**Background**
Biology laboratories that screen compounds or prepare sequencing samples move very small volumes between microplates. They order from a catalogue, put the machine on an ordinary bench and run it without a service contract. They need a benchtop 96-channel positive-displacement liquid handler. We are a small machine and sheet-metal shop and expect to sell 150 a year.

**Goals**
- Move 0.1 to 13 µL in 96 channels at once, set in steps of 5 nL or less.
- Hold six pieces of labware, 2 kg in all, loaded from the front, and reach every well of 96- and 384-well plates.
- Cross sideways between the farthest plates within 2 s.
- Pick up and shed tips unaided, and measure the force on the deck up to 250 N.
- Run 40 plates a day for five years.

**Constraints**
- Plates are ANSI/SLAS, 127.76 x 85.48 mm, wells at 9 or 4.5 mm.
- Tips are a bought disposable, each with its own piston. The bore is 1.0 mm and the length 32 mm. The barrel fits a 3.2 mm nose, 4 mm deep; the piston takes a 1.0 mm shaft, 2.5 mm deep. For 96, barrels need 250 N on and 120 N off, pistons 125 N on and 100 N off; the seals drag with 30 N.
- At most 600 mm wide, 700 mm deep with everything that moves, 450 mm high, and 22 kg without labware.
- It must stand steady with six loaded plates in the loading position.
- Outside supply of 24 V, 120 W.
- A front button cuts motor power; the head must then stay where it is, and the computer stays on.
- Indoor laboratory use. Drips from the labware must not fall on a motor.
- Parts and labour at most €6,000.
- No money for moulds or casting patterns; two people assemble.

The designer's answer:

**What the tips demand**

1. **Stroke and force.** A 1.0 mm bore has an area of 0.785 mm², so 13 µL needs 13 / 0.785 = 16.55 mm. The largest force is 250 N, to seat 96 barrels. It sizes the vertical axis, the deck and the frame. The pistons need 125 N and shedding the barrels 120 N, which size the drive inside the head.

**Six plates on one bench**

2. **Two rows of three.** Six nests in one row, 86 mm wide with 16 mm between them, take 596 mm before any frame, against a limit of 600. Three across and two deep fit a 380 x 307 mm tray.

3. **The deck moves fore and aft; the head moves sideways and up.** The alternative is a fixed deck under a head that moves both ways. That fits the bench too, but its bridge must travel with the head, and the user loads plates beneath it. With a moving deck the plates come out to the user. The tips are always seated 28.5 mm ahead of the housing's middle, so the deck takes the force over the base plate and not out on its front overhang.

4. **Belts for the level axes.** The farthest nests are 204 mm apart. A 2 mm lead screw would need 102 turns in under 2 s. A 20-tooth belt pulley moves 40 mm a turn and does it in about 0.8 s at 300 mm/s.
   - Fore and aft: about 5 kg fully loaded x 3 m/s² = 15 N, plus friction.
   - Sideways: about 4.2 kg x 3 m/s² = 13 N, plus friction.
   - A 0.36 N m stepper gives 0.36 / 0.00637 = 56 N standing; I rate both axes at 30 N.

5. **A belt on each side of the deck.** One belt would pull the deck askew. A 5 mm cross shaft drives both. At 45 N its longer arm, 282 mm, twists by 143 N mm x 282 / (77,000 x 61.4) = 0.009 rad, or 0.05 mm at the belt. It has a bearing beside each of its three pulleys. Only the deck plate joins the two carriers, so its screw clearances take up the distance between the rails.

**Pressing 250 N without a brake**

6. **A trapezoidal screw for the head.** A ball screw runs easily but lets the head sink when power is cut, and so needs a brake. A Tr8 x 2 screw at about 30% efficiency locks itself and costs less. Through a 20:32 belt it gives 2π x 0.36 x 1.6 x 0.3 / 0.002 = 540 N standing. Direct drive would give 340 N, which leaves little for losses.

7. **Rails for the overhang.** The head's middle is 90 mm ahead of the vertical rails. Two rails with blocks 45 mm apart take 250 x 90 / (45 x 2) = 250 N per block. Two ribs on the slide carry this moment to them. The carriage runs on two 12 mm rails, 70 mm apart, on a 15.88 mm beam.

8. **The deck weighs what presses on it.** Four 30 kg cells carry the deck plate. With tips seated over an outer front nest, the nearest cell takes at most about 250 x 0.80 x 0.93 = 190 N plus some deck weight, against 294 N. The carriers' top edges lie 0.3 mm below the plate and catch an overload.

**Ninety-six pistons as one**

9. **Four screws round the field.** One central screw would have to stand above the 96 shafts, raise the head and hold the ram only in its middle. Four screws stand beside the field, joined by one belt to one motor. A 1 mm lead gives 0.005 mm per full step, or 3.9 nL; a 2 mm lead gives 7.9 nL and misses the 5 nL target. At 25% efficiency the drive gives 2π x 0.36 x 0.25 / 0.001 = 565 N standing, against 125 N for the pistons.

10. **Four posts align everything.** Ground 7.99 mm posts locate the mount plate, guide block, bearing plate and motor plate, and guide the ram in polymer bushes. The guide block is acetal, because 96 steel shafts slide in it dry.

11. **The ram also sheds the tips.** Below its working stroke it pushes four sprung pins and a stripper plate, which force the barrels off. It then rises until the pistons meet the ends of their bores and the shafts pull out. No further motor is needed.

**Making 150 a year without moulds**

12. **Most plates and brackets are milled 6061**, with rail seats or bearing bores cut in one set-up where they must agree. The housing is two shells of 1.52 mm 5052 sheet, laser cut, with rolled R30 corners. A mould this large is ruled out.

13. **Printed nylon for the rear pods and motor hood.** They are hollow and rounded, and few are needed.

14. **The small parts in the head are numerous:** 14,400 each of sleeves and shafts a year. Sleeves are turned from 303. Shafts are headed from 1 mm wire, since the wire already has the diameter needed.

15. **Bought parts** include ball guides, screws with nuts, belts, bearings, load cells, sensors, camera, touch probe and computer. All four axes use the same motor with encoder, which serves the cost aim.

**Wires and drips**

16. **Flat ribbons cross every moving gap**, clamped at both ends of each loop. The motion board and computer sit behind the sideways beam. The front button brakes the drives and then opens a relay for the motors only.

17. **A sheet floor under the deck** covers most of the cross shaft and, with a hood, the deck's motor.

**Order of assembly**
- Fit the rear feet, dowels and braced uprights to the base plate.
- Join the side beams, with the front feet, rails and carriers, by the cross shaft and cross member; lower them onto the base.
- Add liners, floor, deck belts, load cells and deck plate.
- Build the sideways beam with its carriage and vertical stage.
- Build the head on the bench and hang it on the slide.
- Lay the gantry on two dowels in the uprights, bolt it and lay the cables.
- Fit shells, strips, pods and top, then the tray.

**Service**
- The tray lifts off two tapered pins.
- The lead nuts are screwed on and can be replaced.
- A new ram belt means taking off the motor plate; the posts bring it back to its place.

**Check against the brief**
- Volume: met; 13 µL in 16.55 mm, in steps of 3.9 nL. Accuracy at 0.1 µL is to be tested.
- Six pieces, every well: met; the 86 x 128.3 mm nests take plates of 85.48 x 127.76 mm, sideways travel is 290 mm against 208.5 needed, and the deck needs positions up to 281.4 of its 290 mm. A well's floor is about 29 mm down, of 55 mm available.
- Payload of 2 kg: met by the drive, item 4.
- Front loading: met; rear plates stand about 20 mm inside the housing's front, with 30 mm free under the shield. Spent tips must be shed over a front nest, because their raised pistons would meet the shield when a rear caddy is lifted.
- Crossing in 2 s: met, about 0.8 s.
- Tips: fit met, with 3.2 mm noses 4 mm deep in the barrels and 1.0 mm shafts 2.5 mm deep in the pistons; force met at standstill. The vertical motor turns at 1,920 rpm at 40 mm/s; its torque there, the head's tilt under 250 N, and the release of all 96 tips, are to be tested.
- Force on the deck: range met; even with the whole 5 kg deck on it, the nearest cell carries 190 + 49 = 239 N of 294 N.
- 40 plates a day for five years: to be tested, the ram's nuts first.
- Size: met; 532 mm wide of 600, 403 high of 450, and 613 deep of 700 over the deck's whole travel.
- Mass: not shown. The 18 kg is specified, not summed; the pieces' masses have to be added up against 22 kg before release.
- Steadiness: met with the deck out and loaded. With front feet under the base plate, an estimated 45 N on the tray's front edge would tip it. The beam noses therefore have legs, milled in one piece with them, and the front feet stand under these, 300 mm ahead of the housing's middle, where they take up bench space. With 196 N of machine and plates, which takes the machine at its specified 18 kg, tipping it takes about (45 x 283 + 196 x 194) / 89 = 570 N.
- Supply: met; the motor rail is limited to 3 A, 72 W, and the 5 V rail to 15 W, together 87 W of 120 W, which leaves 33 W for losses and the small 3.3 V rail.
- Stop button: met; both screw drives lock themselves, and the other two axes are level, though a hand can push them once the power is off. Cut at once in the middle of a move, those two would coast. The button therefore brakes the drives at once, and a timer that doesn't depend on the controller opens the relay 0.2 s later; from 300 mm/s at 3 m/s² they stop in 0.1 s.
- Drips: met for the motors; only the deck's motor lies below the labware, and its hood reaches at least 4 mm past its body all round. The force board's front edge reaches 6 mm under a rear nest's window and relies on the microplate above; it needs a cover or a place clear of the window.
- Cost: not costed. The common motor, plain screws and absence of moulds serve it. Parts and the two assemblers' hours must still be worked out against €6,000 and 150 machines a year.
- Guarding: missed. The arch has no guard or light barrier, so hands can reach moving parts. Before release, covers must enclose the deck's path before and behind the arch, with a switch on the front one that stops the motors when it is opened for loading; the model has neither covers nor switch. The brief leaves 700 - 613 = 87 mm of depth for them, and their shape, mass and cost have to be worked out.

design.py (build123d, millimetres) builds the pieces and their assembly, and ends with product, the parts list, where each made piece names the folder of its shop programs. Its other words: bodies: what moves as one, the first standing still; joins: how the copies of a body hold; joints: a tree, each at 0 in the pose drawn; stops: copies that meet at the end of a range; couples: gears, screws, belts and cables; followers: pushed along until they touch; springs: their two ends; cables: drawn only; order: each copy with the way it comes from, and how far; show: about six seconds of the product at work; pushed: stays until it is moved on; carries: the load of its use; yearly: how many are made in a year; spec: the ratings, loads, sizes and flows of such a product; drives: what moves each axis; tools: tool points with their payload; unit: two parts of one bought reducer or screw. Part 1 of 4:

FILE: design.py
"""Benchtop 96-channel positive-displacement liquid handler: a deck on Y, and a head on X and Z whose ram drives 96 pistons."""

import math
from functools import cache

from build123d import *


UP, DOWN, RIGHT, LEFT, BACK, FRONT = (0, 0, 1), (0, 0, -1), (1, 0, 0), (-1, 0, 0), (0, 1, 0), (0, -1, 0)
SIDES = (1, -1)
STANDING, HANGING = (Align.CENTER, Align.CENTER, Align.MIN), (Align.CENTER, Align.CENTER, Align.MAX)


def corners(x, y):
    return [(x, y), (-x, y), (-x, -y), (x, -y)]


def grid(columns, rows, pitch):
    return [((i - (columns - 1) / 2) * pitch, (j - (rows - 1) / 2) * pitch) for j in range(rows) for i in range(columns)]


def level(points, z):
    return [(x, y, z) for x, y in points]


# ---------------------------------------------------------------- standard sizes
PITCH = {2.5: 0.45, 3: 0.5, 4: 0.7, 5: 0.8, 6: 1.0}
CLEAR = {2.5: 2.9, 3: 3.4, 4: 4.5, 5: 5.5, 6: 6.6}
CAP_HEAD = {2.5: 4.5, 3: 5.5, 4: 7, 5: 8.5}                # ISO 4762
COUNTERBORE = {3: 6, 4: 8, 5: 9.5}
BUTTON_HEAD = {2.5: (4.7, 1.36), 3: (5.7, 1.65), 4: (7.6, 2.2)}  # ISO 7380
SUNK_HEAD = {3: 6.72, 4: 8.96}                             # ISO 10642
KEY = {2.5: 2, 3: 2.5, 4: 3, 5: 4}
SHEET, THICK_SHEET, PLATE_3_16, PLATE_1_4, PLATE_1_2, PLATE_5_8 = 1.52, 3.04, 4.76, 6.35, 12.7, 15.88
WASHER_T, LOCK_NUT_H = 0.8, {4: 5, 5: 6.2}                 # ISO 7089 M4; ISO 10511
BEARINGS = {685: (5, 6.9, 7.3, 11, 5), 625: (5, 8.5, 9.1, 16, 5)}  # bore, inner ring, outer ring's bore, outside, width
MOTOR_W, MOTOR_L, ENCODER_L, MOTOR_PILOT, MOTOR_SHAFT_L = 42, 37, 11, 22, 24  # NEMA 17
MOTOR_HOLES = corners(15.5, 15.5)
SHAFT_D, SHAFT_FLAT, SHIM_T = 5, 2, 0.5
PULLEY_TEETH, LARGE_TEETH, BELT_PITCH, BELT_CORD, FLANGE_H = 20, 32, 2, 0.254, 1.9  # GT2
TIP_R = {teeth: round(teeth * BELT_PITCH / math.tau - BELT_CORD, 1) for teeth in (PULLEY_TEETH, LARGE_TEETH)}
PULLEY_R = TIP_R[PULLEY_TEETH]
PULLEY_HUB, PULLEY_NOSE, PULLEY_SCREW = 11.5, 4.5, 8      # from the belt's middle
BELT_W, BELT_T, IDLER_L = 6, 0.8, 10
BELT_SET = 2.5                                             # the travel in every slot that tensions a belt
BELT_FEED = PULLEY_TEETH * BELT_PITCH                      # mm a turn
MGN9 = dict(w=9, h=6.5, pitch=20, sunk=3.5, block_w=20, block_l=40, top=10, under=2, thread=3, holes=corners(8, 7.5))
MGN12 = dict(w=12, h=8, pitch=25, sunk=4.5, block_w=27, block_l=46, top=13, under=3, thread=3.5, holes=corners(10, 10))
RAIL_SEAT, RAIL_PLAY, WIPER_T = 1, 0.1, 1
STOP_PIN_D, BUFFER_D, BUFFER_L = 6, 8, 8
NUT_FLANGE_T, NUT_L, NUT_SCREW_REACH = 3.5, 15, 8          # flanged lead nuts
CLIP_L, CLIP_W, CLIP_BASE, CLIP_GAP = 10, 16, 2.5, {"Tall": 7, "Low": 1.2}  # clamps for flat cables
SEAT_685, SEAT_625, DOWEL_SEAT = 10.99, 15.99, {3: 2.98, 4: 3.98}  # press fits
DOWEL_SLIP = 3.02                                          # slip fit
WELL_PITCH, WELL_DEPTH, LABWARE_W, LABWARE_L, LABWARE_H = 9, 11.5, 85.48, 127.76, 14.35  # ANSI/SLAS microplate
CHANNELS = grid(8, 12, WELL_PITCH)
BOARD_T, BOARD_LIFT, STANDOFF_L = 1.6, 4, 12

# ---------------------------------------------------------------- housing
HEIGHT, FOOT_H = 403, 6
SHELL_W, SHELL_D, SHELL_R, SHELL_TOP, SHELL_SEAM = 523, 240, 30, 400, 8
SHELL_INSIDE = SHELL_W / 2 - SHEET
ARCH_W, ARCH_TOP, ARCH_R = 399, 186, 36
STRIP_W, STRIP_T, STRIP_BEVEL = 46, 4.5, 3.5
SHELL_SCREW_Y = 15                                         # under the side strips
SIDE_SCREW_Z = (FOOT_H + PLATE_1_2 / 2, 383)
VENT_L, VENT_W = 50, 4
VENTS = [(x, z) for x in range(-150, 151, 60) for z in (225, 235, 245, 345, 355, 365)]  # in the rear shell
SHIELD_W, SHIELD_LOW, SHIELD_TOP, SHIELD_R, SHIELD_T, SHIELD_EDGE = 428, 136, 202, 50, 5, 2
SHIELD_SCREWS, SHIELD_SEAT_D, SHIELD_SUNK = [(-207, 144), (0, 194), (207, 144)], 6.35, 1.7
BUTTON_X, BUTTON_Z, BUTTON_D = 217, 355, 16
BADGE_L, BADGE_H, BADGE_D, BADGE_T, BADGE_EDGE, BADGE_DISH, BADGE_SCREW = 117, 15, 28, 7, 2, 2, -106
RIM_W, RIM_UNDER, RIM_WINDOW = 5, 394, (452, 196, 10)
LED_T, LED_W, LED_GROOVE_W, LED_GROOVE_DEPTH, LED_LEADS = 1.2, 4, 4.6, 4.4, (202, 190)
LED_Z, LED_Y = SHELL_TOP - LED_GROOVE_DEPTH, SHELL_D / 2 - RIM_W - LED_GROOVE_W / 2
PANEL_T = 3
PANEL_UNDER = HEIGHT - PANEL_T
PANEL_SCREWS = [*corners(242, 100), (0, 105), (0, -105)]
PANEL_LABEL = (52, 24, 0.4)
PANEL_RELIEF = (440, 184, 1.5)                             # in its underside
POD_X, POD_FRONT, POD_BACK, POD_LOW, POD_TOP, POD_EAVE, POD_R, POD_WALL = 250, 122, 213, 7, 72, 63, 9, 2.5
POD_SCREWS = [(131, 64), (186, 18), (186, 58)]
POD_CABLE, POD_CABLE_D = (217, 40), 16
POD_NOTCH = (-228, -ARCH_W / 2 + 10, 0, 52, 5)             # in the rear shell, which lifts off over the pod's cables
POD_RECESS, POD_RECESS_DEPTH = (203.5, 243, 13.5, 56.5), 5
POD_PANEL = POD_BACK - POD_RECESS_DEPTH
JACK_AT, ROCKER_AT, NETWORK_AT = (212, 47), (231, 47), (222, 25)  # on the right pod's back

# ---------------------------------------------------------------- base and Y axis
BASE_TOP, BASE_FLOOR, BASE_ARCH_Y, BASE_FRONT = FOOT_H + PLATE_1_2, 3, 114, -70
FEET, NOSE_FOOT_Y = [(s * 216, 98) for s in SIDES], -300  # the front feet stand under the beams' noses
BEAM_X, BEAM_T, BEAM_TOP, BEAM_REAR_TOP, BEAM_END, BEAM_POCKET = 191, 8, 77, 85, 200, 5
BEAM_OUT, BEAM_MID = BEAM_X + BEAM_T, BEAM_X + BEAM_T / 2
BEAM_NOSE, BEAM_LEG, BEAM_NOTCH, BEAM_EDGE, BEAM_BLEND = -335, [(-315.5, FOOT_H), (-287, FOOT_H), (-281, 16.5)], 118, 1, 2.3
BEAM_POCKET_SCREW, BEAM_FLUSH_SCREWS = (-131, 67.5), [(70, 79), (135, 79)]
BEAM_SCREW_Y, BEAM_DOWEL_Y = (-100, -45, 45, 100), (-72, 24)
TRUSS = [[(-330.5, 73), (-311.5, 73), (-321, 39.5)],
         [(-301.5, 73), (-282, 73), (-270, 34), (-288, 39.5), (-310, 37.5)],
         [(-272, 73), (-231, 73), (-246.5, 20.5), (-256, 21)],
         [(-221.5, 73), (-202, 73), (-183.5, 17), (-238, 19.5)],
         [(-192.5, 73), (-151.5, 73), (-167.5, 15.5), (-174.5, 16)],
         [(-142, 73), (-122, 73), (-122, 13), (-162, 15)]]
Y_TRAVEL, Y_RAIL_Z, Y_RAIL_L, Y_RAIL_Y = 290, 55.5, 480, -83
Y_RAIL_X = BEAM_X + RAIL_SEAT
Y_RAIL_SCREWS = [Y_RAIL_Y - Y_RAIL_L / 2 + 10 + 2 * MGN9["pitch"] * k for k in range(12)]
Y_BLOCKS = (-302, -155)
Y_BELT_X, Y_BELT_Z, Y_IDLER_Y, Y_SHAFT_Y = BEAM_X - IDLER_L / 2, 33, -281, 142
Y_MOTOR = (-108, 94, 41)                                   # its face, under the hood
Y_STAGE_X = Y_MOTOR[0] + 11.5
Y_MOUNT_SCREWS = [(Y_MOTOR[0] + PLATE_1_4 / 2, Y_MOTOR[1] + s * 8) for s in SIDES]
Y_STOP_Z, Y_SENSOR = 42, (173, 106)
CROSS_Y, CROSS_Z, BAR_W = 155, 14, 12
FLOOR_W, FLOOR_TOP, FLOOR_KNEE, FLOOR_SLOPE, FLOOR_BEND_R, FLOOR_SCREW_X = 334, 56, 123, 25, 2, 120
FLOOR_HOLE, GROMMET_D, GROMMET_BORE = (147, 103), 19, 16   # for the deck's cable
FLOOR_CLIP, DECK_CLIP = (FLOOR_HOLE[0], 75), (FLOOR_HOLE[0], 153)  # the second about the tray's middle
HOOD_X, HOOD_W, HOOD_FRONT, HOOD_CREST, HOOD_BACK, HOOD_TOP, HOOD_WALL = -129, 62, 46, 88, 120, 73, 2
HOOD_SCREWS = [(HOOD_X + s * 18, 66) for s in SIDES]
LINER_TOP, LINER_L, LINER_FLANGE, LINER_SCREW_Z = 129, 235, 15, 110

# ---------------------------------------------------------------- deck and tray, about the tray's middle
DECK_Y = -235.5
CARRIER_X, CARRIER_T, CARRIER_LOW, CARRIER_LIP = Y_RAIL_X - MGN9["top"], 6, 41.5, 8
CARRIER_FRONT, CARRIER_BACK = Y_BLOCKS[0] - MGN9["block_l"] / 2, Y_BLOCKS[1] + MGN9["block_l"] / 2
LIP_FRONT = CARRIER_FRONT + 7
CLAMP_Y, CLAMP_L, CLAMP_REACH, CLAMP_SCREWS = (-239.5, -210.5), 26, 7, (-7, 7)  # one for each end of a belt
DECK_UNDER, DECK_T, DECK_FRONT, DECK_BACK = 77, 6, -136.5, 169.5
OVERLOAD_GAP = 0.3                                         # the deck lands on the carriers at 1.5 times a cell's rating
CELL_W, CELL_H, CELL_L, CELL_SPAN, CELL_SCREWS = 12, 6, 47, 40, (-3, 3)  # miniature beam
SEAT_W, SEAT_L, SEAT_H, SEAT_SCREWS, CELL_PAD = 14, 20, 10, (-5.5, 5.5), (13, 8)
SEAT_SUNK, SEAT_R, SEAT_PLAY, SEAT_HEAD = 1, 2.5, 0.06, 3.5
CELL_X, CELLS = CARRIER_X - CARRIER_T - SEAT_W / 2, ((-280, -1), (-177, 1))
CELL_Z = DECK_UNDER - SHEET - CELL_H
SEAT_Z = CELL_Z - SHEET - SEAT_H / 2
TRAY_W, TRAY_D, TRAY_T = 380, 307, 8
TRAY_UNDER = DECK_UNDER + DECK_T
TRAY_TOP = TRAY_UNDER + TRAY_T
NEST_W, NEST_L, NEST_GAP = 86, 128.3, 16                   # for ANSI/SLAS microplates
NEST_X, NEST_Y = NEST_W + NEST_GAP, NEST_L + NEST_GAP
NESTS = [(i * NEST_X, j * NEST_Y / 2) for j in (-1, 1) for i in (-1, 0, 1)]
NEST_WINDOW = (NEST_W - 9, NEST_L - 14, 5.5)
LOCATOR_ARM, LOCATOR_BAR, LOCATOR_H, LOCATOR_SUNK, LOCATOR_LEAD = 27, 10, 6, 2, 2
NEST_R, NEST_RELIEF = 2.5, 0.5                             # clears the sharpest standard corner of a plate, R1.58
LOCATORS = {"corner": [(-1.5, -1, 0), (1.5, -1, 90), (1.5, 1, 180), (-1.5, 1, 270)],
            "edge": [(-0.5, -1, 0), (0.5, -1, 0), (1.5, 0, 90), (0.5, 1, 180), (-0.5, 1, 180), (-1.5, 0, 270)],
            "middle": [(-0.5, 0, 0), (0.5, 0, 0)]}
LOCATOR_SCREW = {"corner": (3, 3), "edge": (0, 5), "middle": (0, 0)}
TRAY_FEET, TRAY_FOOT_D, TRAY_SPACER_L, TRAY_RUBBER_L = corners(183.5, 145), 10, 5.5, 11
TRAY_PINS, TRAY_PIN_HOLE, TRAY_PIN_OUT = [(s * 172, -118) for s in SIDES], 4.1, 5  # in one hole and one slot
DATUM, DATUM_D, DATUM_H, DATUM_LEAD = (-184.5, -80), 12, 10, 1.5
STOP_W, STOP_D, STOP_H, STOP_LEAD = 18, 14, 15, 1.5
TRAY_STOPS = [(s * 180, TRAY_D / 2 + 0.5 + STOP_D / 2) for s in SIDES]
EDGE_STRIP_X, EDGE_STRIP_Y, EDGE_STRIP_SCREWS = (-172, 90), -145, (-100, 0)
HANDLE_X, HANDLE_Y, HANDLE_Z, HANDLE_SPAN, HANDLE_REACH, HANDLE_BAR, HANDLE_T = 164, 5, 102, 92, 26, 8, 9
TONGUE_R, HANDLE_HEEL, HANDLE_EDGE, POST_SCREW = 3, 7.5, 2, -1
CADDY_W, CADDY_L, CADDY_H, CADDY_HOLE = 85.7, 128, 12, 1.9  # the largest ANSI/SLAS footprint
SKIRT_H, SKIRT_WALL, SKIRT_PLAY, SKIRT_LEAD = 12, 2.5, 0.5, 1
AMP_BOARD, AMP_AT, AMP_HOLES = (60, 40), (95, 143), [(25, 0), (-25, 0)]

# ---------------------------------------------------------------- gantry and X axis
UPRIGHT_X, UPRIGHT_W, UPRIGHT_D, UPRIGHT_TOP, SLOT_Y = 235, 20, 40, 374, 10  # 20 x 40 profile, slot 6
UPRIGHT_IN, SLOT_LIP = UPRIGHT_X - UPRIGHT_W / 2, 1.8
BRACE_TOP, BRACE_BOLT_Z, BRACE_BEAM_Z = 125, (36, 94), (33, 74)
X_TRAVEL, HEAD_X = 290, 104.5
X_BEAM_L, X_BEAM_H, X_BEAM_Z, X_BEAM_Y = 514, 100, 250, 81
X_BEAM_T, X_BEAM_SUNK, X_IDLER_WEB = PLATE_5_8, 6.9, 8
X_BEAM_BACK, X_RAIL_Y = X_BEAM_Y + X_BEAM_T, X_BEAM_Y + RAIL_SEAT
X_RAIL_L, X_RAIL_DZ, X_BLOCK_DX = 430, 35, 44
X_RAIL_SCREWS = [2 * MGN12["pitch"] * k for k in range(-4, 5)]
SPACER_D, SPACER_DZ, SPACER_SEAT, SPACER_PILOT = 20, 37.5, 12, 3.5
REST_PIN_Z, REST_PIN_IN = X_BEAM_Z - SPACER_DZ - SPACER_D / 2 - 2, 16  # the gantry lies on two dowels in the uprights
X_BELT_Y, X_MOUNT_T = X_BEAM_Y - IDLER_L / 2, 12
X_END = UPRIGHT_X - MOTOR_W / 2                            # the faces that the carriage's buffers meet
X_STOP_L, X_STOP_DZ, X_STOP_SCREWS = 20, 15, (-5, 5)
X_STOP_X = -X_END - X_STOP_L / 2
X_SENSOR, X_CLIP = (-190, -14), -60
MOTION_BOARD, MOTION_X, MOTION_HOLES = (190, 90), 105, [*corners(90, 22), (0, 22), (0, -22)]
COMPUTER_X, COMPUTER_HOLES = -90, corners(29, 24.5)

# ---------------------------------------------------------------- carriage and Z axis, about the head's middle
CARRIAGE_BACK, CARRIAGE_T, CARRIAGE_W, CARRIAGE_NECK, CARRIAGE_LOW, CARRIAGE_TOP = X_RAIL_Y - MGN12["top"], 9, 120, 80, 156, 360
CARRIAGE_Y = CARRIAGE_BACK - CARRIAGE_T
ANCHOR_X, ANCHOR_H, ANCHOR_SCREW_Z, ANCHOR_BUFFER_Y = X_END - X_TRAVEL / 2 - BUFFER_L - CLAMP_L / 2, 14, (3, 11), -1
ANCHOR_Y, ANCHOR_Z = X_BELT_Y - CLAMP_REACH - 3.5, X_BEAM_Z + PULLEY_R + BELT_T
Z_DOWN, Z_UP, Z_RAIL_X, Z_RAIL_Z, Z_RAIL_L, Z_BLOCKS = 55, 40, 26, 255, 180, (240, 285)
Z_RAIL_Y = CARRIAGE_Y + RAIL_SEAT
Z_RAIL_SCREWS = [Z_RAIL_Z - Z_RAIL_L / 2 + 10 + 2 * MGN9["pitch"] * k for k in range(5)]
Z_SENSOR = (-46, 298)                                      # covered only in the top 16 of the head's travel
Z_SCREW_Y, Z_SCREW_D, Z_LEAD, Z_SCREW_LOW, Z_JOURNAL, Z_THREAD = 62.5, 8, 2, 236, 36.5, 9
Z_MOTOR, BRACKET_T, BRACKET_SUNK, BRACKET_SCREWS, KEEPER_X = (0, 95), 12, 6, [(s * 26, CARRIAGE_Y + CARRIAGE_T / 2) for s in SIDES], 11
SLIDE_BACK, SLIDE_T, SLIDE_NECK, SLIDE_TOP = Z_RAIL_Y - MGN9["top"], 8, 74, CARRIAGE_TOP - Z_UP
SLIDE_Y, RIB_W, RIB_H, RIB_TOP = SLIDE_BACK - SLIDE_T, 16, 8, 246
NUT_Z, NUT_BLOCK_H, NUT_BLOCK_SCREW_X, FORK_W = 306, 10, 8, 33
LOOP_X, LOOP_Y = -70, X_BEAM_Y + X_BEAM_T / 2              # where the rolling loop is clamped under the Z bracket
DROP_X, DROP_Y, HEAD_CLIP_Y = -50, 62, 44                  # the clamps of the head's cables, on the Z bracket and on the head

# ---------------------------------------------------------------- head, about the middle of its underside
HEAD_W, HEAD_D, HEAD_R, HEAD_Z = 108, 143, 7, 157
HEAD_NOSE, LAYER_R, NOSE_HOLE_X = 6, 1.5, 47               # the three lowest layers reach further forward
HEAD_Y = SLIDE_Y - HEAD_D / 2
MOUNT_T, BLOCK_T = 9, 9
FRAME_Z = MOUNT_T + BLOCK_T
FRAME_TOP = FRAME_Z + THICK_SHEET
BOSS_W, BOSS_D = 72, 108
POSTS, POST_D, POST_SUNK, SPIGOT_D = corners(46, 62), 7.99, 2, 6
POST_SEAT, BLOCK_SEAT, SPIGOT_SEAT, BUSH_BORE = 8.01, 8.03, 6.02, 8.04  # every plate of the head is located by the four posts
FRAME_SCREWS = [(s * x, y) for s in SIDES for x, y in ((48, -71.5), (36, 66.5))]
HEAD_SCREW_X, EAR_X = 10, 48
SLEEVE_D, SLEEVE_NOSE, SLEEVE_BORE, SLEEVE_OUT = 3.5, 3.2, 2.2, 6.5
TIP_L, TIP_HUB_L, TIP_HUB_D, TIP_BORE, TIP_MOUTH, TIP_TOP = 32, 9, 4.2, 1, 0.5, -2.5
PISTON_HEAD_D, PISTON_SOCKET, PISTON_WAY = 1.6, 2.5, 2.4   # the head spreads to 1.8 on its shaft
PIN_D, PIN_HEAD_D, PIN_HEAD_H, PIN_POINT = 1, 2, 0.8, 1.7  # the 96 piston shafts, with 10 degree points
PAD, PAD_T, PAD_SQUEEZE = (73, 108), 1.5, 0.3              # holds each shaft's head down with 2 N
PAD_POCKET = PIN_HEAD_H + PAD_T - PAD_SQUEEZE
MICROLITRES, P_LEAD = 13, 1
STROKE = round(MICROLITRES / (math.pi / 4 * TIP_BORE ** 2), 2)
P_DOWN, P_UP = 2, 25                                       # from the ram as drawn to the empty tip, and to the ram's top
STRIP, PISTON_RISE = 3.5, 20.5                             # pushes the barrels off; brings the pistons to their bores' ends
RAM_Z, RAM_T = 32, 8
RAM_TOP, BOSS_TOP = RAM_Z + RAM_T, RAM_Z - P_DOWN - STRIP
PIN_L = RAM_TOP - PAD_POCKET - (TIP_TOP + P_DOWN - PISTON_SOCKET)
RETAINER, RETAINER_SCREWS = (76, 126), corners(12, 57.5)
P_SCREWS, P_SCREW_D, P_SCREW_LOW = corners(45, 30), 6.35, 30
P_NUT_SCREWS = [(x, y + s * NUT_SCREW_REACH) for x, y in P_SCREWS for s in SIDES]
RAM_STOPS, RAM_STOP_L = [(45, -48), (-45, 48)], 24
BEARING_PLATE_Z, PULLEY_ROOM = RAM_Z + RAM_STOP_L + P_UP, 0.5
P_BELT_Z = BEARING_PLATE_Z + PLATE_1_4 + PULLEY_ROOM + PULLEY_HUB
MOTOR_PLATE_Z = P_BELT_Z + PULLEY_NOSE + PULLEY_ROOM
HEAD_TOP = MOTOR_PLATE_Z + PLATE_1_4
P_JOURNAL, P_THREAD = HEAD_TOP + 8 - BEARING_PLATE_Z, 10
P_MOTOR, P_IDLERS = (0, -36), [(s * 15, -8.5) for s in (-1, 1)]
STRIPPER, STRIPPER_T, STRIPPER_PINS, STRIPPER_PIN_D = (78, 130), 1.9, corners(24, 60.5), 4
STRIPPER_GAP = -STRIPPER_T - TIP_TOP
STRIPPER_PIN_TOP = RAM_Z - P_DOWN + STRIPPER_GAP
STRIPPER_PIN_L = STRIPPER_PIN_TOP - 2
SPRING_D, SPRING_WIRE, SPRING_COILS, SPRING_FREE, SPRING_L = 6, 0.5, 12, 25, STRIPPER_PIN_L - MOUNT_T
PROBE, PROBE_WAY, PROBE_STROKE = (0, -65), 6, 15
CAMERA, CAMERA_SCREW_Y = (-66, 0), 15
P_FLAG, P_SENSOR_REACH = (-44.5, 0), 10                    # a dowel in the ram cuts the sensor's beam 4.5 above the empty tip
P_SENSOR = (P_FLAG[0], P_FLAG[1] + P_SENSOR_REACH)
HEAD_BOARD, HEAD_BOARD_AT, HEAD_BOARD_HOLES = (56, 30), (6, 26), [(23, 0), (-23, 0)]
SENSOR_H, SENSOR_EYE = 5, 6


# ---------------------------------------------------------------- features that many pieces share
def at(point, way=UP, x=None):
    """A place whose z points along way."""
    return Plane(point, x_dir=x, z_dir=way).location


def holes(points, way, d, depth):
    """Flat-bottomed or through holes that enter at points, in a face that looks along way."""
    with Locations(*[at(p, way) for p in points]):
        Cylinder(d / 2, depth, align=HANGING, mode=Mode.SUBTRACT)


def drilled(points, way, d, depth):
    """Blind holes that end in a 118 degree point."""
    holes(points, way, d, depth)
    with Locations(*[at(Vector(p) - Vector(way) * depth, -Vector(way)) for p in points]):
        Cone(d / 2, 0, d / 2 / math.tan(math.radians(59)), align=STANDING, mode=Mode.SUBTRACT)


def tapped(points, way, size, depth):
    """Blind threads, drilled three pitches deeper."""
    drilled(points, way, size - PITCH[size], depth + 3 * PITCH[size])
    holes(points, way, size, depth)


def slots(points, way, run, width, depth, travel=BELT_SET):
    """Slots along run that enter at points, in a face that looks along way."""
    with BuildSketch(mode=Mode.PRIVATE) as sketch:
        SlotCenterToCenter(travel, width)
    for p in points:
        extrude(at(p, way, run) * sketch.sketch, amount=-depth, mode=Mode.SUBTRACT)


def counterbored(points, way, size, sunk, depth):
    holes(points, way, CLEAR[size], depth)
    holes(points, way, COUNTERBORE[size], sunk)


def countersunk(points, way, size, depth, threaded=False):
    d = size if threaded else CLEAR[size]
    holes(points, way, d, depth)
    with Locations(*[at(p, way) for p in points]):
        Cone(d / 2, SUNK_HEAD[size] / 2, (SUNK_HEAD[size] - d) / 2, align=HANGING, mode=Mode.SUBTRACT)


def outline(points, radius):
    """A polygon with rounded corners; radius is one for all, or one for each."""
    radii = radius if isinstance(radius, (list, tuple)) else [radius] * len(points)
    with BuildSketch(mode=Mode.PRIVATE) as sketch:
        with BuildLine():
            Polyline(*points, close=True)
        make_face()
        for point, r in zip(points, radii):
            if r:
                fillet(sketch.vertices().sort_by_distance((*point, 0))[0], r)
    face = sketch.sketch.face()
    return face if face.normal_at().Z > 0 else -face


def panel(x0, x1, y0, y1, radius):
    return outline([(x0, y0), (x1, y0), (x1, y1), (x0, y1)], radius)


def housing_plan(inset):
    return panel(inset - SHELL_W / 2, SHELL_W / 2 - inset, inset - SHELL_D / 2, SHELL_D / 2 - inset, SHELL_R - inset)


def mirrored(half):
    """The whole of a polygon that is symmetric about its second axis."""
    return half + [(-u, v) for u, v in reversed(half)]


def turned(profile):
    """A body of revolution about z from its (radius, z) outline."""
    with BuildPart() as part:
        with BuildSketch(Plane.XZ):
            add(outline(profile, 0))
        revolve(axis=Axis.Z)
    return part.part


def tube(bore, outside, length, edge=0.0):
    r0, r1 = bore / 2, outside / 2
    rim = [(r1 - edge, 0), (r1, edge), (r1, length - edge), (r1 - edge, length)] if edge else [(r1, 0), (r1, length)]
    return turned([(r0, 0), *rim, (r0, length)])


def facing_front(y):
    """Sketch plane (x, z) at y, extruding to the front."""
    return Plane.XZ.offset(-y)


# ---------------------------------------------------------------- covers
def shell_blank():
    """Half of the housing: a sheet with two rolled corners and the arch."""
    with BuildPart() as part:
        with BuildSketch(Plane.XY.offset(FOOT_H)):
            RectangleRounded(SHELL_W, SHELL_D, SHELL_R)
            RectangleRounded(SHELL_W - 2 * SHEET, SHELL_D - 2 * SHEET, SHELL_R - SHEET, mode=Mode.SUBTRACT)
            with Locations((0, -SHELL_SEAM)):
                Rectangle(SHELL_W, SHELL_D, align=(Align.CENTER, Align.MIN), mode=Mode.SUBTRACT)
        extrude(amount=SHELL_TOP - FOOT_H)
        with BuildSketch(Plane.XZ):
            RectangleRounded(ARCH_W, 2 * ARCH_TOP, ARCH_R)
        extrude(amount=SHELL_D, mode=Mode.SUBTRACT)
        for s in SIDES:
            holes([(s * SHELL_W / 2, -SHELL_SCREW_Y, z) for z in SIDE_SCREW_Z], (s, 0, 0), CLEAR[3], SHEET)
    return part.part


CLINCH_HOLE = 4.2
FRONT_SHELL_HOLES = [*[(x, z, CLINCH_HOLE) for x, z in SHIELD_SCREWS], (BUTTON_X, BUTTON_Z, BUTTON_D + 0.4), (BUTTON_X + BADGE_SCREW, BUTTON_Z, CLEAR[2.5])]


def make_front_shell():
    blank = shell_blank()
    with BuildPart() as part:
        add(blank)
        for x, z, d in FRONT_SHELL_HOLES:
            holes([(x, -SHELL_D / 2, z)], FRONT, d, SHEET)
    return part.part


def make_rear_shell():
    blank = shell_blank()
    with BuildPart() as part:
        add(blank)
        with BuildSketch(facing_front(-SHELL_D / 2)):
            with Locations(*VENTS):
                SlotOverall(VENT_L, VENT_W)
            add(panel(*POD_NOTCH))
        extrude(amount=-SHEET, mode=Mode.SUBTRACT)
    return part.part


def make_side_strip():
    """Covers the seam of the shells; its tongue lies between their edges."""
    with BuildPart() as part:
        with BuildSketch(Plane.YZ):
            add(panel(-STRIP_W / 2, STRIP_W / 2, FOOT_H, SHELL_TOP, 0))
        extrude(amount=STRIP_T)
        chamfer(part.edges().group_by(Axis.X)[-1], STRIP_BEVEL)
        with BuildSketch(Plane.YZ):
            add(panel(0.4 - SHELL_SEAM, SHELL_SEAM - 0.4, FOOT_H, SHELL_TOP, 0))
        extrude(amount=-SHEET)
        countersunk([(STRIP_T, 0, z) for z in SIDE_SCREW_Z], RIGHT, 3, STRIP_T + SHEET)
        holes([(0, s * SHELL_SCREW_Y, z) for s in SIDES for z in SIDE_SCREW_Z], LEFT, 6.5, 2)
    return part.part


def make_top_panel():
    inset = RIM_W + 0.2
    with BuildPart() as part:
        with BuildSketch():
            RectangleRounded(SHELL_W - 2 * inset, SHELL_D - 2 * inset, SHELL_R - inset)
        extrude(amount=PANEL_T)
        with BuildSketch(Plane.XY.offset(PANEL_T)):
            RectangleRounded(*PANEL_LABEL[:2], 3.5)
        extrude(amount=-PANEL_LABEL[2], mode=Mode.SUBTRACT)
        with BuildSketch():
            RectangleRounded(*PANEL_RELIEF[:2], 12)
        extrude(amount=PANEL_RELIEF[2], mode=Mode.SUBTRACT)
        countersunk(level(PANEL_SCREWS, PANEL_T), UP, 3, PANEL_T)
        countersunk([(s * UPRIGHT_X, 0, PANEL_T) for s in SIDES], UP, 4, PANEL_T)
    return part.part


def make_light_rim():
    """The LED strip stands in a groove just behind the lip and shines outward into it; the spigot holds the shells in shape."""
    height, inset = HEIGHT - RIM_UNDER, SHEET + 0.3
    with BuildPart() as part:
        with BuildSketch():
            RectangleRounded(SHELL_W - 2 * inset, SHELL_D - 2 * inset, SHELL_R - inset)
        extrude(amount=SHELL_TOP - RIM_UNDER)
        with BuildSketch(Plane.XY.offset(height)):
            RectangleRounded(SHELL_W, SHELL_D, SHELL_R)
            RectangleRounded(SHELL_W - 2 * RIM_W, SHELL_D - 2 * RIM_W, SHELL_R - RIM_W, mode=Mode.SUBTRACT)
        extrude(amount=-PANEL_T)
        with BuildSketch():
            RectangleRounded(*RIM_WINDOW)
        extrude(amount=height, mode=Mode.SUBTRACT)
        with BuildSketch(Plane.XY.offset(SHELL_TOP - RIM_UNDER)):
            add(housing_plan(RIM_W))
            add(housing_plan(RIM_W + LED_GROOVE_W), mode=Mode.SUBTRACT)
        extrude(amount=-LED_GROOVE_DEPTH, mode=Mode.SUBTRACT)
        holes([(x, LED_Y, 0) for x in LED_LEADS], DOWN, CLEAR[3], LED_Z - RIM_UNDER)
        holes(level(PANEL_SCREWS, 0), DOWN, CLEAR[3], height)
        holes([(s * UPRIGHT_X, 0, 0) for s in SIDES], DOWN, CLEAR[4], height)
    return part.part


def make_shield():
    """Its screws lie flush on flat seats; a cone would craze the polycarbonate."""
    with BuildPart() as part:
        with BuildSketch(Plane.XZ):
            add(panel(-SHIELD_W / 2, SHIELD_W / 2, SHIELD_LOW, SHIELD_TOP, [3, 3, SHIELD_R, SHIELD_R]))
        extrude(amount=SHIELD_T)
        fillet(part.edges().group_by(Axis.Y)[0], SHIELD_EDGE)
        for d, depth in ((CLEAR[3], SHIELD_T), (SHIELD_SEAT_D, SHIELD_SUNK)):
            holes([(x, -SHIELD_T, z) for x, z in SHIELD_SCREWS], FRONT, d, depth)
    return part.part


def make_badge():
    with BuildPart() as part:
        with BuildSketch(Plane.XZ) as sketch:
            add(panel(-BADGE_L, 0, -BADGE_H / 2, BADGE_H / 2, 4))
            Circle(BADGE_D / 2)
            fillet(sketch.vertices().filter_by(lambda v: -BADGE_D / 2 < v.X < -1), 4)
        extrude(amount=BADGE_T)
        fillet(part.edges().group_by(Axis.Y)[0], BADGE_EDGE)
        holes([(0, -BADGE_T, 0)], FRONT, BUTTON_D + 4, BADGE_DISH)
        holes([(0, -BADGE_T, 0)], FRONT, BUTTON_D + 0.4, BADGE_T)
        tapped([(BADGE_SCREW, 0, 0)], BACK, 2.5, 4.2)
    return part.part


def pod_body(inset):
    x0, x1, low = BEAM_OUT + inset, POD_X - inset, POD_LOW + inset
    with BuildPart() as part:
        with BuildSketch(facing_front(POD_BACK - inset)):
            add(outline([(x0, low), (x1, low), (x1, POD_EAVE - inset), (x0, POD_TOP - inset)], 0))
        extrude(amount=POD_BACK - POD_FRONT - 2 * inset)
        fillet(part.edges().filter_by(lambda e: e.center().X > x0 + 1 and e.center().Y > POD_FRONT + inset + 1), POD_R - inset)
    return part.part


def pod_shell():
    outside, room = pod_body(0), pod_body(POD_WALL)
    with BuildPart() as part:
        add(outside)
        add(room, mode=Mode.SUBTRACT)
        with BuildSketch(Plane.YZ.offset(BEAM_OUT)):
            add(panel(139, 178, 14, 62, 6))  # hand hole, closed by the beam
        extrude(amount=POD_WALL, mode=Mode.SUBTRACT)
        with Locations(*[at((BEAM_OUT, y, z), RIGHT) for y, z in POD_SCREWS]):
            Cylinder(4.5, 8, align=STANDING)
        holes([(BEAM_OUT, y, z) for y, z in POD_SCREWS], LEFT, 4, 8)
    return part.part


def make_right_pod():
    """The low rear cover that holds the supply socket, the switch and the network socket."""
    shell, outside, (x0, x1, z0, z1) = pod_shell(), pod_body(0), POD_RECESS
    with BuildPart() as part:
        with BuildSketch(facing_front(POD_BACK)):
            add(panel(BEAM_OUT, POD_X, POD_LOW, POD_TOP, 0))
        extrude(amount=POD_RECESS_DEPTH + POD_WALL)
        add(outside, mode=Mode.INTERSECT)
        add(shell)
        with BuildSketch(facing_front(POD_BACK)):
            add(panel(x0, x1, z0, z1, 2))
        extrude(amount=POD_RECESS_DEPTH, mode=Mode.SUBTRACT)
        holes([(POD_CABLE[0], POD_FRONT, POD_CABLE[1])], FRONT, POD_CABLE_D, POD_WALL)
        with BuildSketch(facing_front(POD_PANEL)):
            with Locations(JACK_AT):
                Circle(4.1)
            with Locations(ROCKER_AT):
                Rectangle(19, 12.7)
            with Locations(NETWORK_AT):
                Rectangle(15, 16.5)
        extrude(amount=POD_WALL, mode=Mode.SUBTRACT)
    return part.part


def make_left_pod():
    shell = pod_shell()
    with BuildPart() as part:
        add(mirror(shell, Plane.YZ, mode=Mode.PRIVATE))
    return part.part


FLOOR_BACK = CROSS_Y + BAR_W / 2 + SHEET
FLOOR_PATH = [(BASE_FRONT - SHEET, FOOT_H + 1), (BASE_FRONT - SHEET, FLOOR_TOP), (FLOOR_KNEE, FLOOR_TOP),
              (FLOOR_BACK, FLOOR_TOP - (FLOOR_BACK - FLOOR_KNEE) * math.tan(math.radians(FLOOR_SLOPE))), (FLOOR_BACK, CROSS_Z - BAR_W / 2)]
FLOOR_WINDOW = (HOOD_X - HOOD_W / 2 + HOOD_WALL, HOOD_X + HOOD_W / 2 - HOOD_WALL, 71.5, 116.5, 2)


def make_floor_cover():
    """Drip floor under the deck; it covers the cross shaft and has a window for the Y motor."""
    (y0, z0), (_, z1), (y2, _), (y3, z3), (_, z4) = FLOOR_PATH
    knee, heel = (SHEET * math.tan(math.radians(a / 2)) for a in (FLOOR_SLOPE, 90 - FLOOR_SLOPE))
    inside = [(y3 - SHEET, z4), (y3 - SHEET, z3 - heel), (y2 - knee, z1 - SHEET), (y0 + SHEET, z1 - SHEET), (y0 + SHEET, z0)]
    with BuildPart() as part:
        with BuildSketch(Plane.YZ):
            add(outline(FLOOR_PATH + inside, [0, *[FLOOR_BEND_R + SHEET] * 3, 0, 0, *[FLOOR_BEND_R] * 3, 0]))
        extrude(amount=FLOOR_W / 2, both=True)
        with BuildSketch(Plane.XY.offset(FLOOR_TOP)):
            add(panel(*FLOOR_WINDOW))
            with Locations(FLOOR_HOLE):
                Circle(GROMMET_D / 2)
        extrude(amount=-SHEET, mode=Mode.SUBTRACT)
        holes(level([*HOOD_SCREWS, FLOOR_CLIP], FLOOR_TOP), UP, CLEAR[3], SHEET)
        holes([(s * FLOOR_SCREW_X, y0, SIDE_SCREW_Z[0]) for s in SIDES], FRONT, CLEAR[3], SHEET)
        holes([(s * FLOOR_SCREW_X, y3, CROSS_Z) for s in SIDES], BACK, CLEAR[3], SHEET)
    return part.part


def make_motor_hood():
    side = [(HOOD_FRONT, FLOOR_TOP), (HOOD_BACK, FLOOR_TOP), (HOOD_BACK, HOOD_TOP), (HOOD_CREST, HOOD_TOP), (HOOD_FRONT, FLOOR_TOP + 3)]
    y0, y1, top = FLOOR_WINDOW[2], HOOD_BACK - HOOD_WALL, HOOD_TOP - HOOD_WALL
    with BuildPart() as part:
        with BuildSketch(Plane.YZ):
            add(outline(side, [0, 0, 4, 20, 2]))
        extrude(amount=HOOD_W / 2, both=True)
        fillet(part.edges().filter_by(lambda e: abs(e.center().X) > 1 and e.center().Z > FLOOR_TOP + 0.1), 1.5)
        with BuildSketch(Plane.YZ):
            add(outline([(y0, FLOOR_TOP), (y1, FLOOR_TOP), (y1, top), (HOOD_CREST, top), (y0, top - 5.5)], [0, 0, 2, 18, 0]))
        extrude(amount=HOOD_W / 2 - HOOD_WALL, both=True, mode=Mode.SUBTRACT)
        holes([(x - HOOD_X, y, FLOOR_TOP) for x, y in HOOD_SCREWS], DOWN, 4, 5.5)
    return part.part


def make_liner():
    """Inner side wall of the arch."""
    low, top = BEAM_REAR_TOP, LINER_TOP
    with BuildPart() as part:
        with BuildSketch(Plane.XZ):
            add(outline([(0, low), (SHEET, low), (SHEET, top - SHEET), (LINER_FLANGE, top - SHEET), (LINER_FLANGE, top), (0, top)],
                        [0, 0, FLOOR_BEND_R, 0, 0, FLOOR_BEND_R + SHEET]))
        extrude(amount=LINER_L / 2, both=True)
        holes([(0, s * SLOT_Y, LINER_SCREW_Z) for s in SIDES], LEFT, CLEAR[4], SHEET)
    return part.part


# ---------------------------------------------------------------- base and Y axis
def make_base_plate():
    """Ribbed plate that closes the housing below."""
    deep, x, y, r = PLATE_1_2, SHELL_INSIDE, SHELL_D / 2 - SHEET - 0.1, SHELL_R - SHEET + 0.5
    step, ramp = ARCH_W / 2 + 1, ARCH_W / 2 + 9
    half = [(BEAM_X - 4, BASE_FRONT), (BEAM_X - 4, -BASE_ARCH_Y), (step, -BASE_ARCH_Y), (ramp, -y), (x, -y), (x, y), (ramp, y), (step, BASE_ARCH_Y)]
    radii = [8, 3, 8, 8, r, r, 8, 8]
    bays = [panel(x0, x1, -60, 12, 8) for x0, x1 in ((-184, -114), (-96, -3), (3, 96), (102, 184))]
    bays += [panel(x0, x1, 18, 108, 8) for x0, x1 in ((-184, -114), (-96, -3), (3, 96))]
    bays += [outline([(102, 18), (184, 18), (184, 58), (206, 58), (206, 28), (252, 28), (252, 86), (164, 86), (164, 108), (102, 108)], 8),
             panel(206, 252, -68, -28, 8), panel(-252, -206, -68, -28, 8), panel(-252, -206, 28, 86, 8)]
    with BuildPart() as part:
        with BuildSketch():
            add(outline(mirrored(half), radii + radii[::-1]))
        extrude(amount=deep)
        with BuildSketch(Plane.XY.offset(deep)):
            add(bays)
        extrude(amount=BASE_FLOOR - deep, mode=Mode.SUBTRACT)
        counterbored([(s * BEAM_MID, v, 0) for s in SIDES for v in BEAM_SCREW_Y], DOWN, 4, 4.7, deep)
        counterbored(level(corners(UPRIGHT_X, SLOT_Y), 0), DOWN, 5, 5.7, deep)
        counterbored(level(Y_MOUNT_SCREWS, 0), DOWN, 3, 3.7, deep)
        holes(level(FEET, 0), DOWN, 4, deep)
        drilled([(s * BEAM_MID, v, deep) for s in SIDES for v in BEAM_DOWEL_Y], UP, DOWEL_SEAT[3], 8)
        tapped([(*Y_SENSOR, deep)], UP, 3, 9)
        for s in SIDES:
            tapped([(s * x, v, deep / 2) for v in (-SHELL_SCREW_Y, 0, SHELL_SCREW_Y)], (s, 0, 0), 3, 7.5)
        tapped([(s * FLOOR_SCREW_X, BASE_FRONT, deep / 2) for s in SIDES], FRONT, 3, 5.5)
    return part.part


Y_STOPS = (LIP_FRONT - STOP_PIN_D / 2, CARRIER_BACK + Y_TRAVEL + STOP_PIN_D / 2)


def make_right_beam(blend=BEAM_BLEND):
    """x runs from its inner face outward."""
    side = [(BEAM_NOSE, BEAM_TOP), *BEAM_LEG, (-SHELL_D / 2, FOOT_H), (-BEAM_NOTCH, FOOT_H), (-BEAM_NOTCH, BASE_TOP), (BEAM_NOTCH, BASE_TOP), (BEAM_NOTCH, FOOT_H),
            (BEAM_END, FOOT_H), (BEAM_END, BEAM_REAR_TOP), (-104, BEAM_REAR_TOP), (-112, BEAM_TOP)]
    lightening = [panel(y0, y1, z0, z1, 4) for y0, y1 in ((-108, -28), (28, 112)) for z0, z1 in ((36, 49), (62, 76))]
    rail = MGN9["w"] / 2 + RAIL_PLAY / 2
    with BuildPart() as part:
        with BuildSketch(Plane.YZ):
            add(outline(side, [6, 6, 3, 6, 0, 0, 3.5, 3.5, 0, 8, 10, 6, 6]))
        extrude(amount=BEAM_T)
        chamfer(part.edges().group_by(Axis.X)[-1], BEAM_EDGE)
        with BuildSketch(Plane.YZ.offset(BEAM_T)):
            add([outline(pocket, 2.5) for pocket in TRUSS] + lightening)
        extrude(amount=-BEAM_POCKET, mode=Mode.SUBTRACT)
        if blend:
            fillet(part.edges().filter_by(lambda e: abs(e.center().X - BEAM_T + BEAM_POCKET) < 0.01 and e.center().Y < -SHELL_D / 2), blend)
        with BuildSketch(Plane.YZ):
            add(panel(Y_RAIL_Y - Y_RAIL_L / 2 - 20, Y_RAIL_Y + Y_RAIL_L / 2 + 4, Y_RAIL_Z - rail, Y_RAIL_Z + rail, 3.5))
        extrude(amount=RAIL_SEAT, mode=Mode.SUBTRACT)
        holes([(0, y, Y_RAIL_Z) for y in Y_RAIL_SCREWS] + [(0, y, Y_STOP_Z) for y in Y_STOPS] + [(0, *BEAM_POCKET_SCREW)], LEFT, 3, BEAM_T)
        countersunk([(0, y, z) for y, z in BEAM_FLUSH_SCREWS], LEFT, 3, BEAM_T, threaded=True)
        holes([(0, Y_IDLER_Y, Y_BELT_Z)], LEFT, 4, BEAM_T)
        holes([(0, Y_SHAFT_Y, Y_BELT_Z)], LEFT, SEAT_685, BEARINGS[685][4])
        holes([(0, Y_SHAFT_Y, Y_BELT_Z)], LEFT, 9, BEAM_T)
        counterbored([(0, 0, z) for z in BRACE_BEAM_Z], LEFT, 4, 4.2, BEAM_T)
        counterbored([(0, y, z) for y, z in POD_SCREWS], LEFT, 3, 4, BEAM_T)
        counterbored([(BEAM_T, CROSS_Y, CROSS_Z)], RIGHT, 4, 4.2, BEAM_T)
        tapped([(BEAM_T / 2, y, BASE_TOP) for y in BEAM_SCREW_Y], DOWN, 4, 9.5)
        tapped([(BEAM_T / 2, NOSE_FOOT_Y, FOOT_H)], DOWN, 4, 9.5)
        drilled([(BEAM_T / 2, y, BASE_TOP) for y in BEAM_DOWEL_Y], DOWN, DOWEL_SLIP, 7)
    return part.part


def make_left_beam(blend=BEAM_BLEND):
    right = make_right_beam(blend)
    with BuildPart() as part:
        add(mirror(right, Plane.YZ, mode=Mode.PRIVATE))
    return part.part


def make_cross_member():
    with BuildPart() as part:
        Box(2 * BEAM_X, BAR_W, BAR_W)
        for s in SIDES:
            tapped([(s * BEAM_X, 0, 0)], (s, 0, 0), 4, 10)
        holes([(s * FLOOR_SCREW_X, BAR_W / 2, 0) for s in SIDES], BACK, 3, BAR_W)
    return part.part


CROSS_SHAFT_L, CROSS_FLAT_L = 2 * (BEAM_OUT - 1), 6.35
CROSS_FLATS = (PULLEY_SCREW - Y_BELT_X, Y_STAGE_X + PULLEY_SCREW, Y_BELT_X - PULLEY_SCREW)


def make_cross_shaft():
    """Runs in a bearing beside each of its three pulleys. The set screws' flats lie in one plane, which keeps the two deck belts in step."""
    with BuildPart() as part:
        Cylinder(SHAFT_D / 2, CROSS_SHAFT_L)
        for z in CROSS_FLATS:
            flat_on(z - CROSS_FLAT_L / 2, z + CROSS_FLAT_L / 2)
    return part.part


MOTOR_SUNK = 2


def make_y_motor_mount():
    """About the motor's axis. The motor slides in it to tension its belt, and its arm carries the cross shaft against that belt's pull."""
    low, edge, (y, z) = BASE_TOP - Y_MOTOR[2], MOTOR_W / 2 + 1, (Y_SHAFT_Y - Y_MOTOR[1], Y_BELT_Z - Y_MOTOR[2])
    side = [(-edge, low), (edge, low), (edge + 12, z - 9), (y + 9, z - 9), (y + 9, z + 7), (edge, 9), (edge, MOTOR_W / 2), (-edge, MOTOR_W / 2)]
    with BuildPart() as part:
        with BuildSketch(Plane.YZ):
            add(outline(side, [0, 0, 7, 7, 7, 4, 2, 2]))
        extrude(amount=PLATE_1_4)
        holes([(PLATE_1_4, y, z)], RIGHT, SEAT_685, BEARINGS[685][4])
        holes([(PLATE_1_4, y, z)], RIGHT, 9, PLATE_1_4)
        slots([(0, 0, 0)], LEFT, BACK, MOTOR_PILOT + 0.1, PLATE_1_4)
        for width, depth in ((CLEAR[3], PLATE_1_4), (COUNTERBORE[3], MOTOR_SUNK)):
            slots([(PLATE_1_4, u, v) for u, v in MOTOR_HOLES], RIGHT, BACK, width, depth)
        tapped([(PLATE_1_4 / 2, u - Y_MOTOR[1], low) for _, u in Y_MOUNT_SCREWS], DOWN, 3, 8)
    return part.part


# ---------------------------------------------------------------- deck and tray
CLAMP_Z = Y_BELT_Z + PULLEY_R + BELT_T

def make_right_carrier():
    """Rides on two ball blocks, with a lip under them; x runs outward from the face that bears on them.
    Only the deck plate joins the two carriers, and its screws' clearance takes up the distance between the rails."""
    pad0, pad1, lip_top = CLAMP_Y[0] - CLAMP_L / 2, CLAMP_Y[1] + CLAMP_L / 2, Y_RAIL_Z - MGN9["block_w"] / 2
    under = [(pad0 - 4, CARRIER_LOW), (pad0, CLAMP_Z), (pad1, CLAMP_Z), (pad1 + 4, CARRIER_LOW), (CARRIER_BACK, CARRIER_LOW)]
    top = DECK_UNDER - OVERLOAD_GAP
    with BuildPart() as part:
        with BuildSketch(Plane.YZ):
            add(outline([(CARRIER_FRONT, CARRIER_LOW), *under, (CARRIER_BACK, top), (CARRIER_FRONT, top)], [0, 6, 0, 0, 6, 0, 3, 3]))
        extrude(amount=-CARRIER_T)
        with BuildSketch(Plane.YZ):
            add(outline([(LIP_FRONT, CARRIER_LOW), *under, (CARRIER_BACK, lip_top), (LIP_FRONT, lip_top)], [0, 6, 0, 0, 6, 0, 0, 0]))
        extrude(amount=CARRIER_LIP)
        counterbored([(-CARRIER_T, y + u, Y_RAIL_Z + v) for y in Y_BLOCKS for u, v in MGN9["holes"]], LEFT, 3, 2.5, CARRIER_T)
        holes([(0, y + u, SEAT_Z) for y, _ in CELLS for u in SEAT_SCREWS], RIGHT, 3, CARRIER_T)
        with BuildSketch(Plane.YZ.offset(-CARRIER_T)):
            with Locations(*[(y, SEAT_Z) for y, _ in CELLS]):
                RectangleRounded(SEAT_L + SEAT_PLAY, SEAT_H + SEAT_PLAY, SEAT_R)
        extrude(amount=SEAT_SUNK, mode=Mode.SUBTRACT)
        tapped([(-CARRIER_T / 2, y + u, CLAMP_Z) for y in CLAMP_Y for u in CLAMP_SCREWS], DOWN, 3, 7)
    return part.part


def make_left_carrier():
    right = make_right_carrier()
    with BuildPart() as part:
        add(mirror(right, Plane.YZ, mode=Mode.PRIVATE))
    return part.part


CLAMP_T, GROOVES, GROOVE_W, GROOVE_L, GROOVE_DEPTH, GROOVE_Y = 3.8, 12, 1.2, 9, 0.7, 1.3


def make_belt_clamp():
    """Its grooves take the teeth of a belt's end, and its slots set the tension. The belt runs along x, just under the origin."""
    with BuildPart() as part:
        with BuildSketch():
            add(panel(-CLAMP_L / 2, CLAMP_L / 2, -CLAMP_REACH - 3.5, 3.5, 1))
        extrude(amount=-CLAMP_T)
        with Locations((0, -3.4, 0)):
            Box(CLAMP_L, 8, BELT_T, align=(Align.CENTER, Align.MIN, Align.MAX), mode=Mode.SUBTRACT)
        with BuildSketch(Plane.XY.offset(-BELT_T)):
            with Locations((0, GROOVE_Y)):
                with GridLocations(BELT_PITCH, 1, GROOVES, 1):
                    SlotOverall(GROOVE_L, GROOVE_W, rotation=90)
        extrude(amount=-GROOVE_DEPTH, mode=Mode.SUBTRACT)
        slots([(u, -CLAMP_REACH, 0) for u in CLAMP_SCREWS], UP, RIGHT, CLEAR[3], CLAMP_T)
    return part.part


def make_cell_seat():
    """Carries a load cell's fixed end in a pocket of the carrier, which lies toward +x and sets its height."""
    with BuildPart() as part:
        with BuildSketch(Plane.YZ.offset(-SEAT_W / 2)):
            RectangleRounded(SEAT_L, SEAT_H, SEAT_R)
        extrude(amount=SEAT_W + SEAT_SUNK)
        counterbored([(-SEAT_W / 2, y, 0) for y in SEAT_SCREWS], LEFT, 3, SEAT_HEAD, SEAT_W + SEAT_SUNK)
        holes([(x, 0, SEAT_H / 2) for x in CELL_SCREWS], UP, 3, SEAT_H)
    return part.part


def make_cell_pad():
    """Under a load cell's fixed end and over its live end, so that the beam between is free."""
    with BuildPart() as part:
        with BuildSketch():
            RectangleRounded(*CELL_PAD, 1)
        extrude(amount=SHEET)
        holes([(x, 0, SHEET) for x in CELL_SCREWS], UP, CLEAR[3], SHEET)
    return part.part


LIVE_ENDS = [(s * CELL_X, y + way * CELL_SPAN - DECK_Y) for s in SIDES for y, way in CELLS]
DECK_SCREWS, DECK_SUNK = [(x + u, y) for x, y in LIVE_ENDS for u in CELL_SCREWS], 3.2
AMP_SCREWS = [(AMP_AT[0] + x, AMP_AT[1] + y) for x, y in AMP_HOLES]


def make_deck_plate():
    """Lies on the four load cells and carries the tray. The caddy's skirt hangs through its windows, in any nest."""
    x, (foot_x, foot_y) = TRAY_W / 2, TRAY_FEET[0]
    half = [(x, DECK_FRONT), (x, foot_y - 7), (foot_x - 7, foot_y - 7), (foot_x - 7, foot_y + 7), (x, foot_y + 7), (x, DECK_BACK)]
    with BuildPart() as part:
        with BuildSketch():
            add(outline(mirrored(half), [6, 2, 6.5, 6.5, 2, 2, 2, 2, 6.5, 6.5, 2, 6]))
            with Locations(*NESTS):
                RectangleRounded(NEST_W + 4, NEST_WINDOW[1], 8, mode=Mode.SUBTRACT)
            add([panel(s * 168 - 13, s * 168 + 13, -66, 84, 8) for s in SIDES], mode=Mode.SUBTRACT)
        extrude(amount=DECK_T)
        holes(level(DECK_SCREWS, DECK_T), UP, CLEAR[3], DECK_T)
        slots(level(LIVE_ENDS, DECK_T), UP, RIGHT, 7, DECK_SUNK, 2 * CELL_SCREWS[1])
        holes(level(TRAY_PINS, DECK_T), UP, DOWEL_SEAT[4], DECK_T)
        holes(level([DATUM, DECK_CLIP, *AMP_SCREWS], DECK_T), UP, 3, DECK_T)
        countersunk(level(TRAY_STOPS, 0), DOWN, 3, DECK_T)
    return part.part


def locator_outline(kind):
    a, g = LOCATOR_ARM, NEST_GAP / 2
    b = g - LOCATOR_BAR
    points = {"corner": [(b, b), (a, b), (a, g), (g, g), (g, a), (b, a)],
              "edge": mirrored([(a, b), (a, g), (g, g), (g, a)]),
              "middle": mirrored([(g, -a), (g, -g), (a, -g), (a, g), (g, g), (g, a)])}[kind]
    return outline(points, [NEST_R if abs(u) == abs(v) == g else 10 if u == v == b else 4 for u, v in points])


def locator_places(kind):
    return [Location((i * NEST_X, j * NEST_Y, 0), turn) for i, j, turn in LOCATORS[kind]]


def make_locator(kind):
    """Corner, edge or middle block of the nests, with a lead-in for the microplate."""
    relief = NEST_GAP / 2 + NEST_R - NEST_RELIEF
    with BuildPart() as part:
        with BuildSketch(Plane.XY.offset(-LOCATOR_SUNK)):
            add(locator_outline(kind))
            with Locations(*corners(relief, relief)):
                Circle(NEST_R, mode=Mode.SUBTRACT)
        extrude(amount=LOCATOR_SUNK + LOCATOR_H)
        chamfer(part.edges().group_by(Axis.Z)[-1], LOCATOR_LEAD)
        tapped([(*LOCATOR_SCREW[kind], -LOCATOR_SUNK)], DOWN, 3, 4.8)
    return part.part


LOCATOR_SCREWS = [tuple((place * Pos(*LOCATOR_SCREW[kind])).position)[:2] for kind in LOCATORS for place in locator_places(kind)]
HANDLE_POST_SCREWS = [(s * (HANDLE_X + POST_SCREW), HANDLE_Y + e * HANDLE_SPAN / 2) for s in SIDES for e in SIDES]


def make_tray():
    x, y, recess, reach = TRAY_W / 2, TRAY_D / 2, TRAY_W / 2 - 9, HANDLE_SPAN / 2 + 2
    half = [(x, -y), (x, HANDLE_Y - reach - 8), (recess, HANDLE_Y - reach), (recess, HANDLE_Y + reach), (x, HANDLE_Y + reach + 8), (x, y)]
    seats = [place * locator_outline(kind) for kind in LOCATORS for place in locator_places(kind)]
    with BuildPart() as part:
        with BuildSketch():
            add(outline(mirrored(half), [3, 6, 6, 6, 6, 3] * 2))
            with Locations(*NESTS):
                RectangleRounded(*NEST_WINDOW, mode=Mode.SUBTRACT)
            with Locations((DATUM[0] - 10, DATUM[1])):
                SlotCenterToCenter(20, DATUM_D + 0.4, mode=Mode.SUBTRACT)
        extrude(amount=TRAY_T)
        with BuildSketch(Plane.XY.offset(TRAY_T)):
            add(seats)
            offset(amount=0.05)
        extrude(amount=-LOCATOR_SUNK, mode=Mode.SUBTRACT)
        countersunk(level(TRAY_FEET, TRAY_T), UP, 4, TRAY_T)
        countersunk(level(LOCATOR_SCREWS + HANDLE_POST_SCREWS, 0), DOWN, 3, TRAY_T)
        drilled(level(TRAY_PINS[1:], 0), DOWN, TRAY_PIN_HOLE, TRAY_PIN_OUT + 0.5)
        slots(level(TRAY_PINS[:1], 0), DOWN, RIGHT, TRAY_PIN_HOLE, TRAY_PIN_OUT + 0.5, 2)
        holes([(u, EDGE_STRIP_Y, 0) for u in EDGE_STRIP_SCREWS], DOWN, 3, TRAY_T)
    return part.part


EDGE_STRIP_T = 3


def make_edge_strip():
    with BuildPart() as part:
        with BuildSketch():
            add(panel(*EDGE_STRIP_X, -7, 7, 4))
        extrude(amount=-EDGE_STRIP_T)
        countersunk([(x, 0, -EDGE_STRIP_T) for x in EDGE_STRIP_SCREWS], DOWN, 3, EDGE_STRIP_T)
    return part.part


def make_handle():
    """Folding bail, about its pivot line."""
    out, inner, tongue = HANDLE_SPAN / 2 + HANDLE_BAR / 2, HANDLE_SPAN / 2 - HANDLE_BAR / 2, HANDLE_SPAN / 2 - 0.2
    half = [(HANDLE_REACH, out), (HANDLE_HEEL, out), (HANDLE_HEEL, tongue), (-TONGUE_R, tongue), (-TONGUE_R, inner), (HANDLE_REACH - HANDLE_BAR, inner)]
    with BuildPart() as part:
        with BuildSketch():
            add(outline(half + [(x, -y) for x, y in reversed(half)], [12, 0, 2.1, 0, 0, 4, 4, 0, 0, 2.1, 0, 12]))
        extrude(amount=HANDLE_T / 2, both=True)
        with Locations(*[(HANDLE_HEEL, 0, s * (TONGUE_R + HANDLE_T / 2)) for s in SIDES]):
            Box(2 * HANDLE_HEEL, 2 * out, HANDLE_T, align=(Align.MAX, Align.CENTER, Align.CENTER), mode=Mode.SUBTRACT)
        rim = part.edges().filter_by(lambda e: abs(abs(e.center().Z) - HANDLE_T / 2) < 0.01)
        fillet(rim.filter_by(lambda e: e.center().X > HANDLE_REACH - HANDLE_BAR / 2 or abs(e.center().Y) > out - 0.1), HANDLE_EDGE)
        with BuildSketch(Plane.XZ):
            Rectangle(TONGUE_R, 2 * TONGUE_R, align=(Align.MAX, Align.CENTER))
            Circle(TONGUE_R, mode=Mode.SUBTRACT)
        extrude(amount=out, both=True, mode=Mode.SUBTRACT)
        for s in SIDES:
            holes([(0, s * tongue, 0)], (0, s, 0), 3.1, HANDLE_BAR / 2)
    return part.part
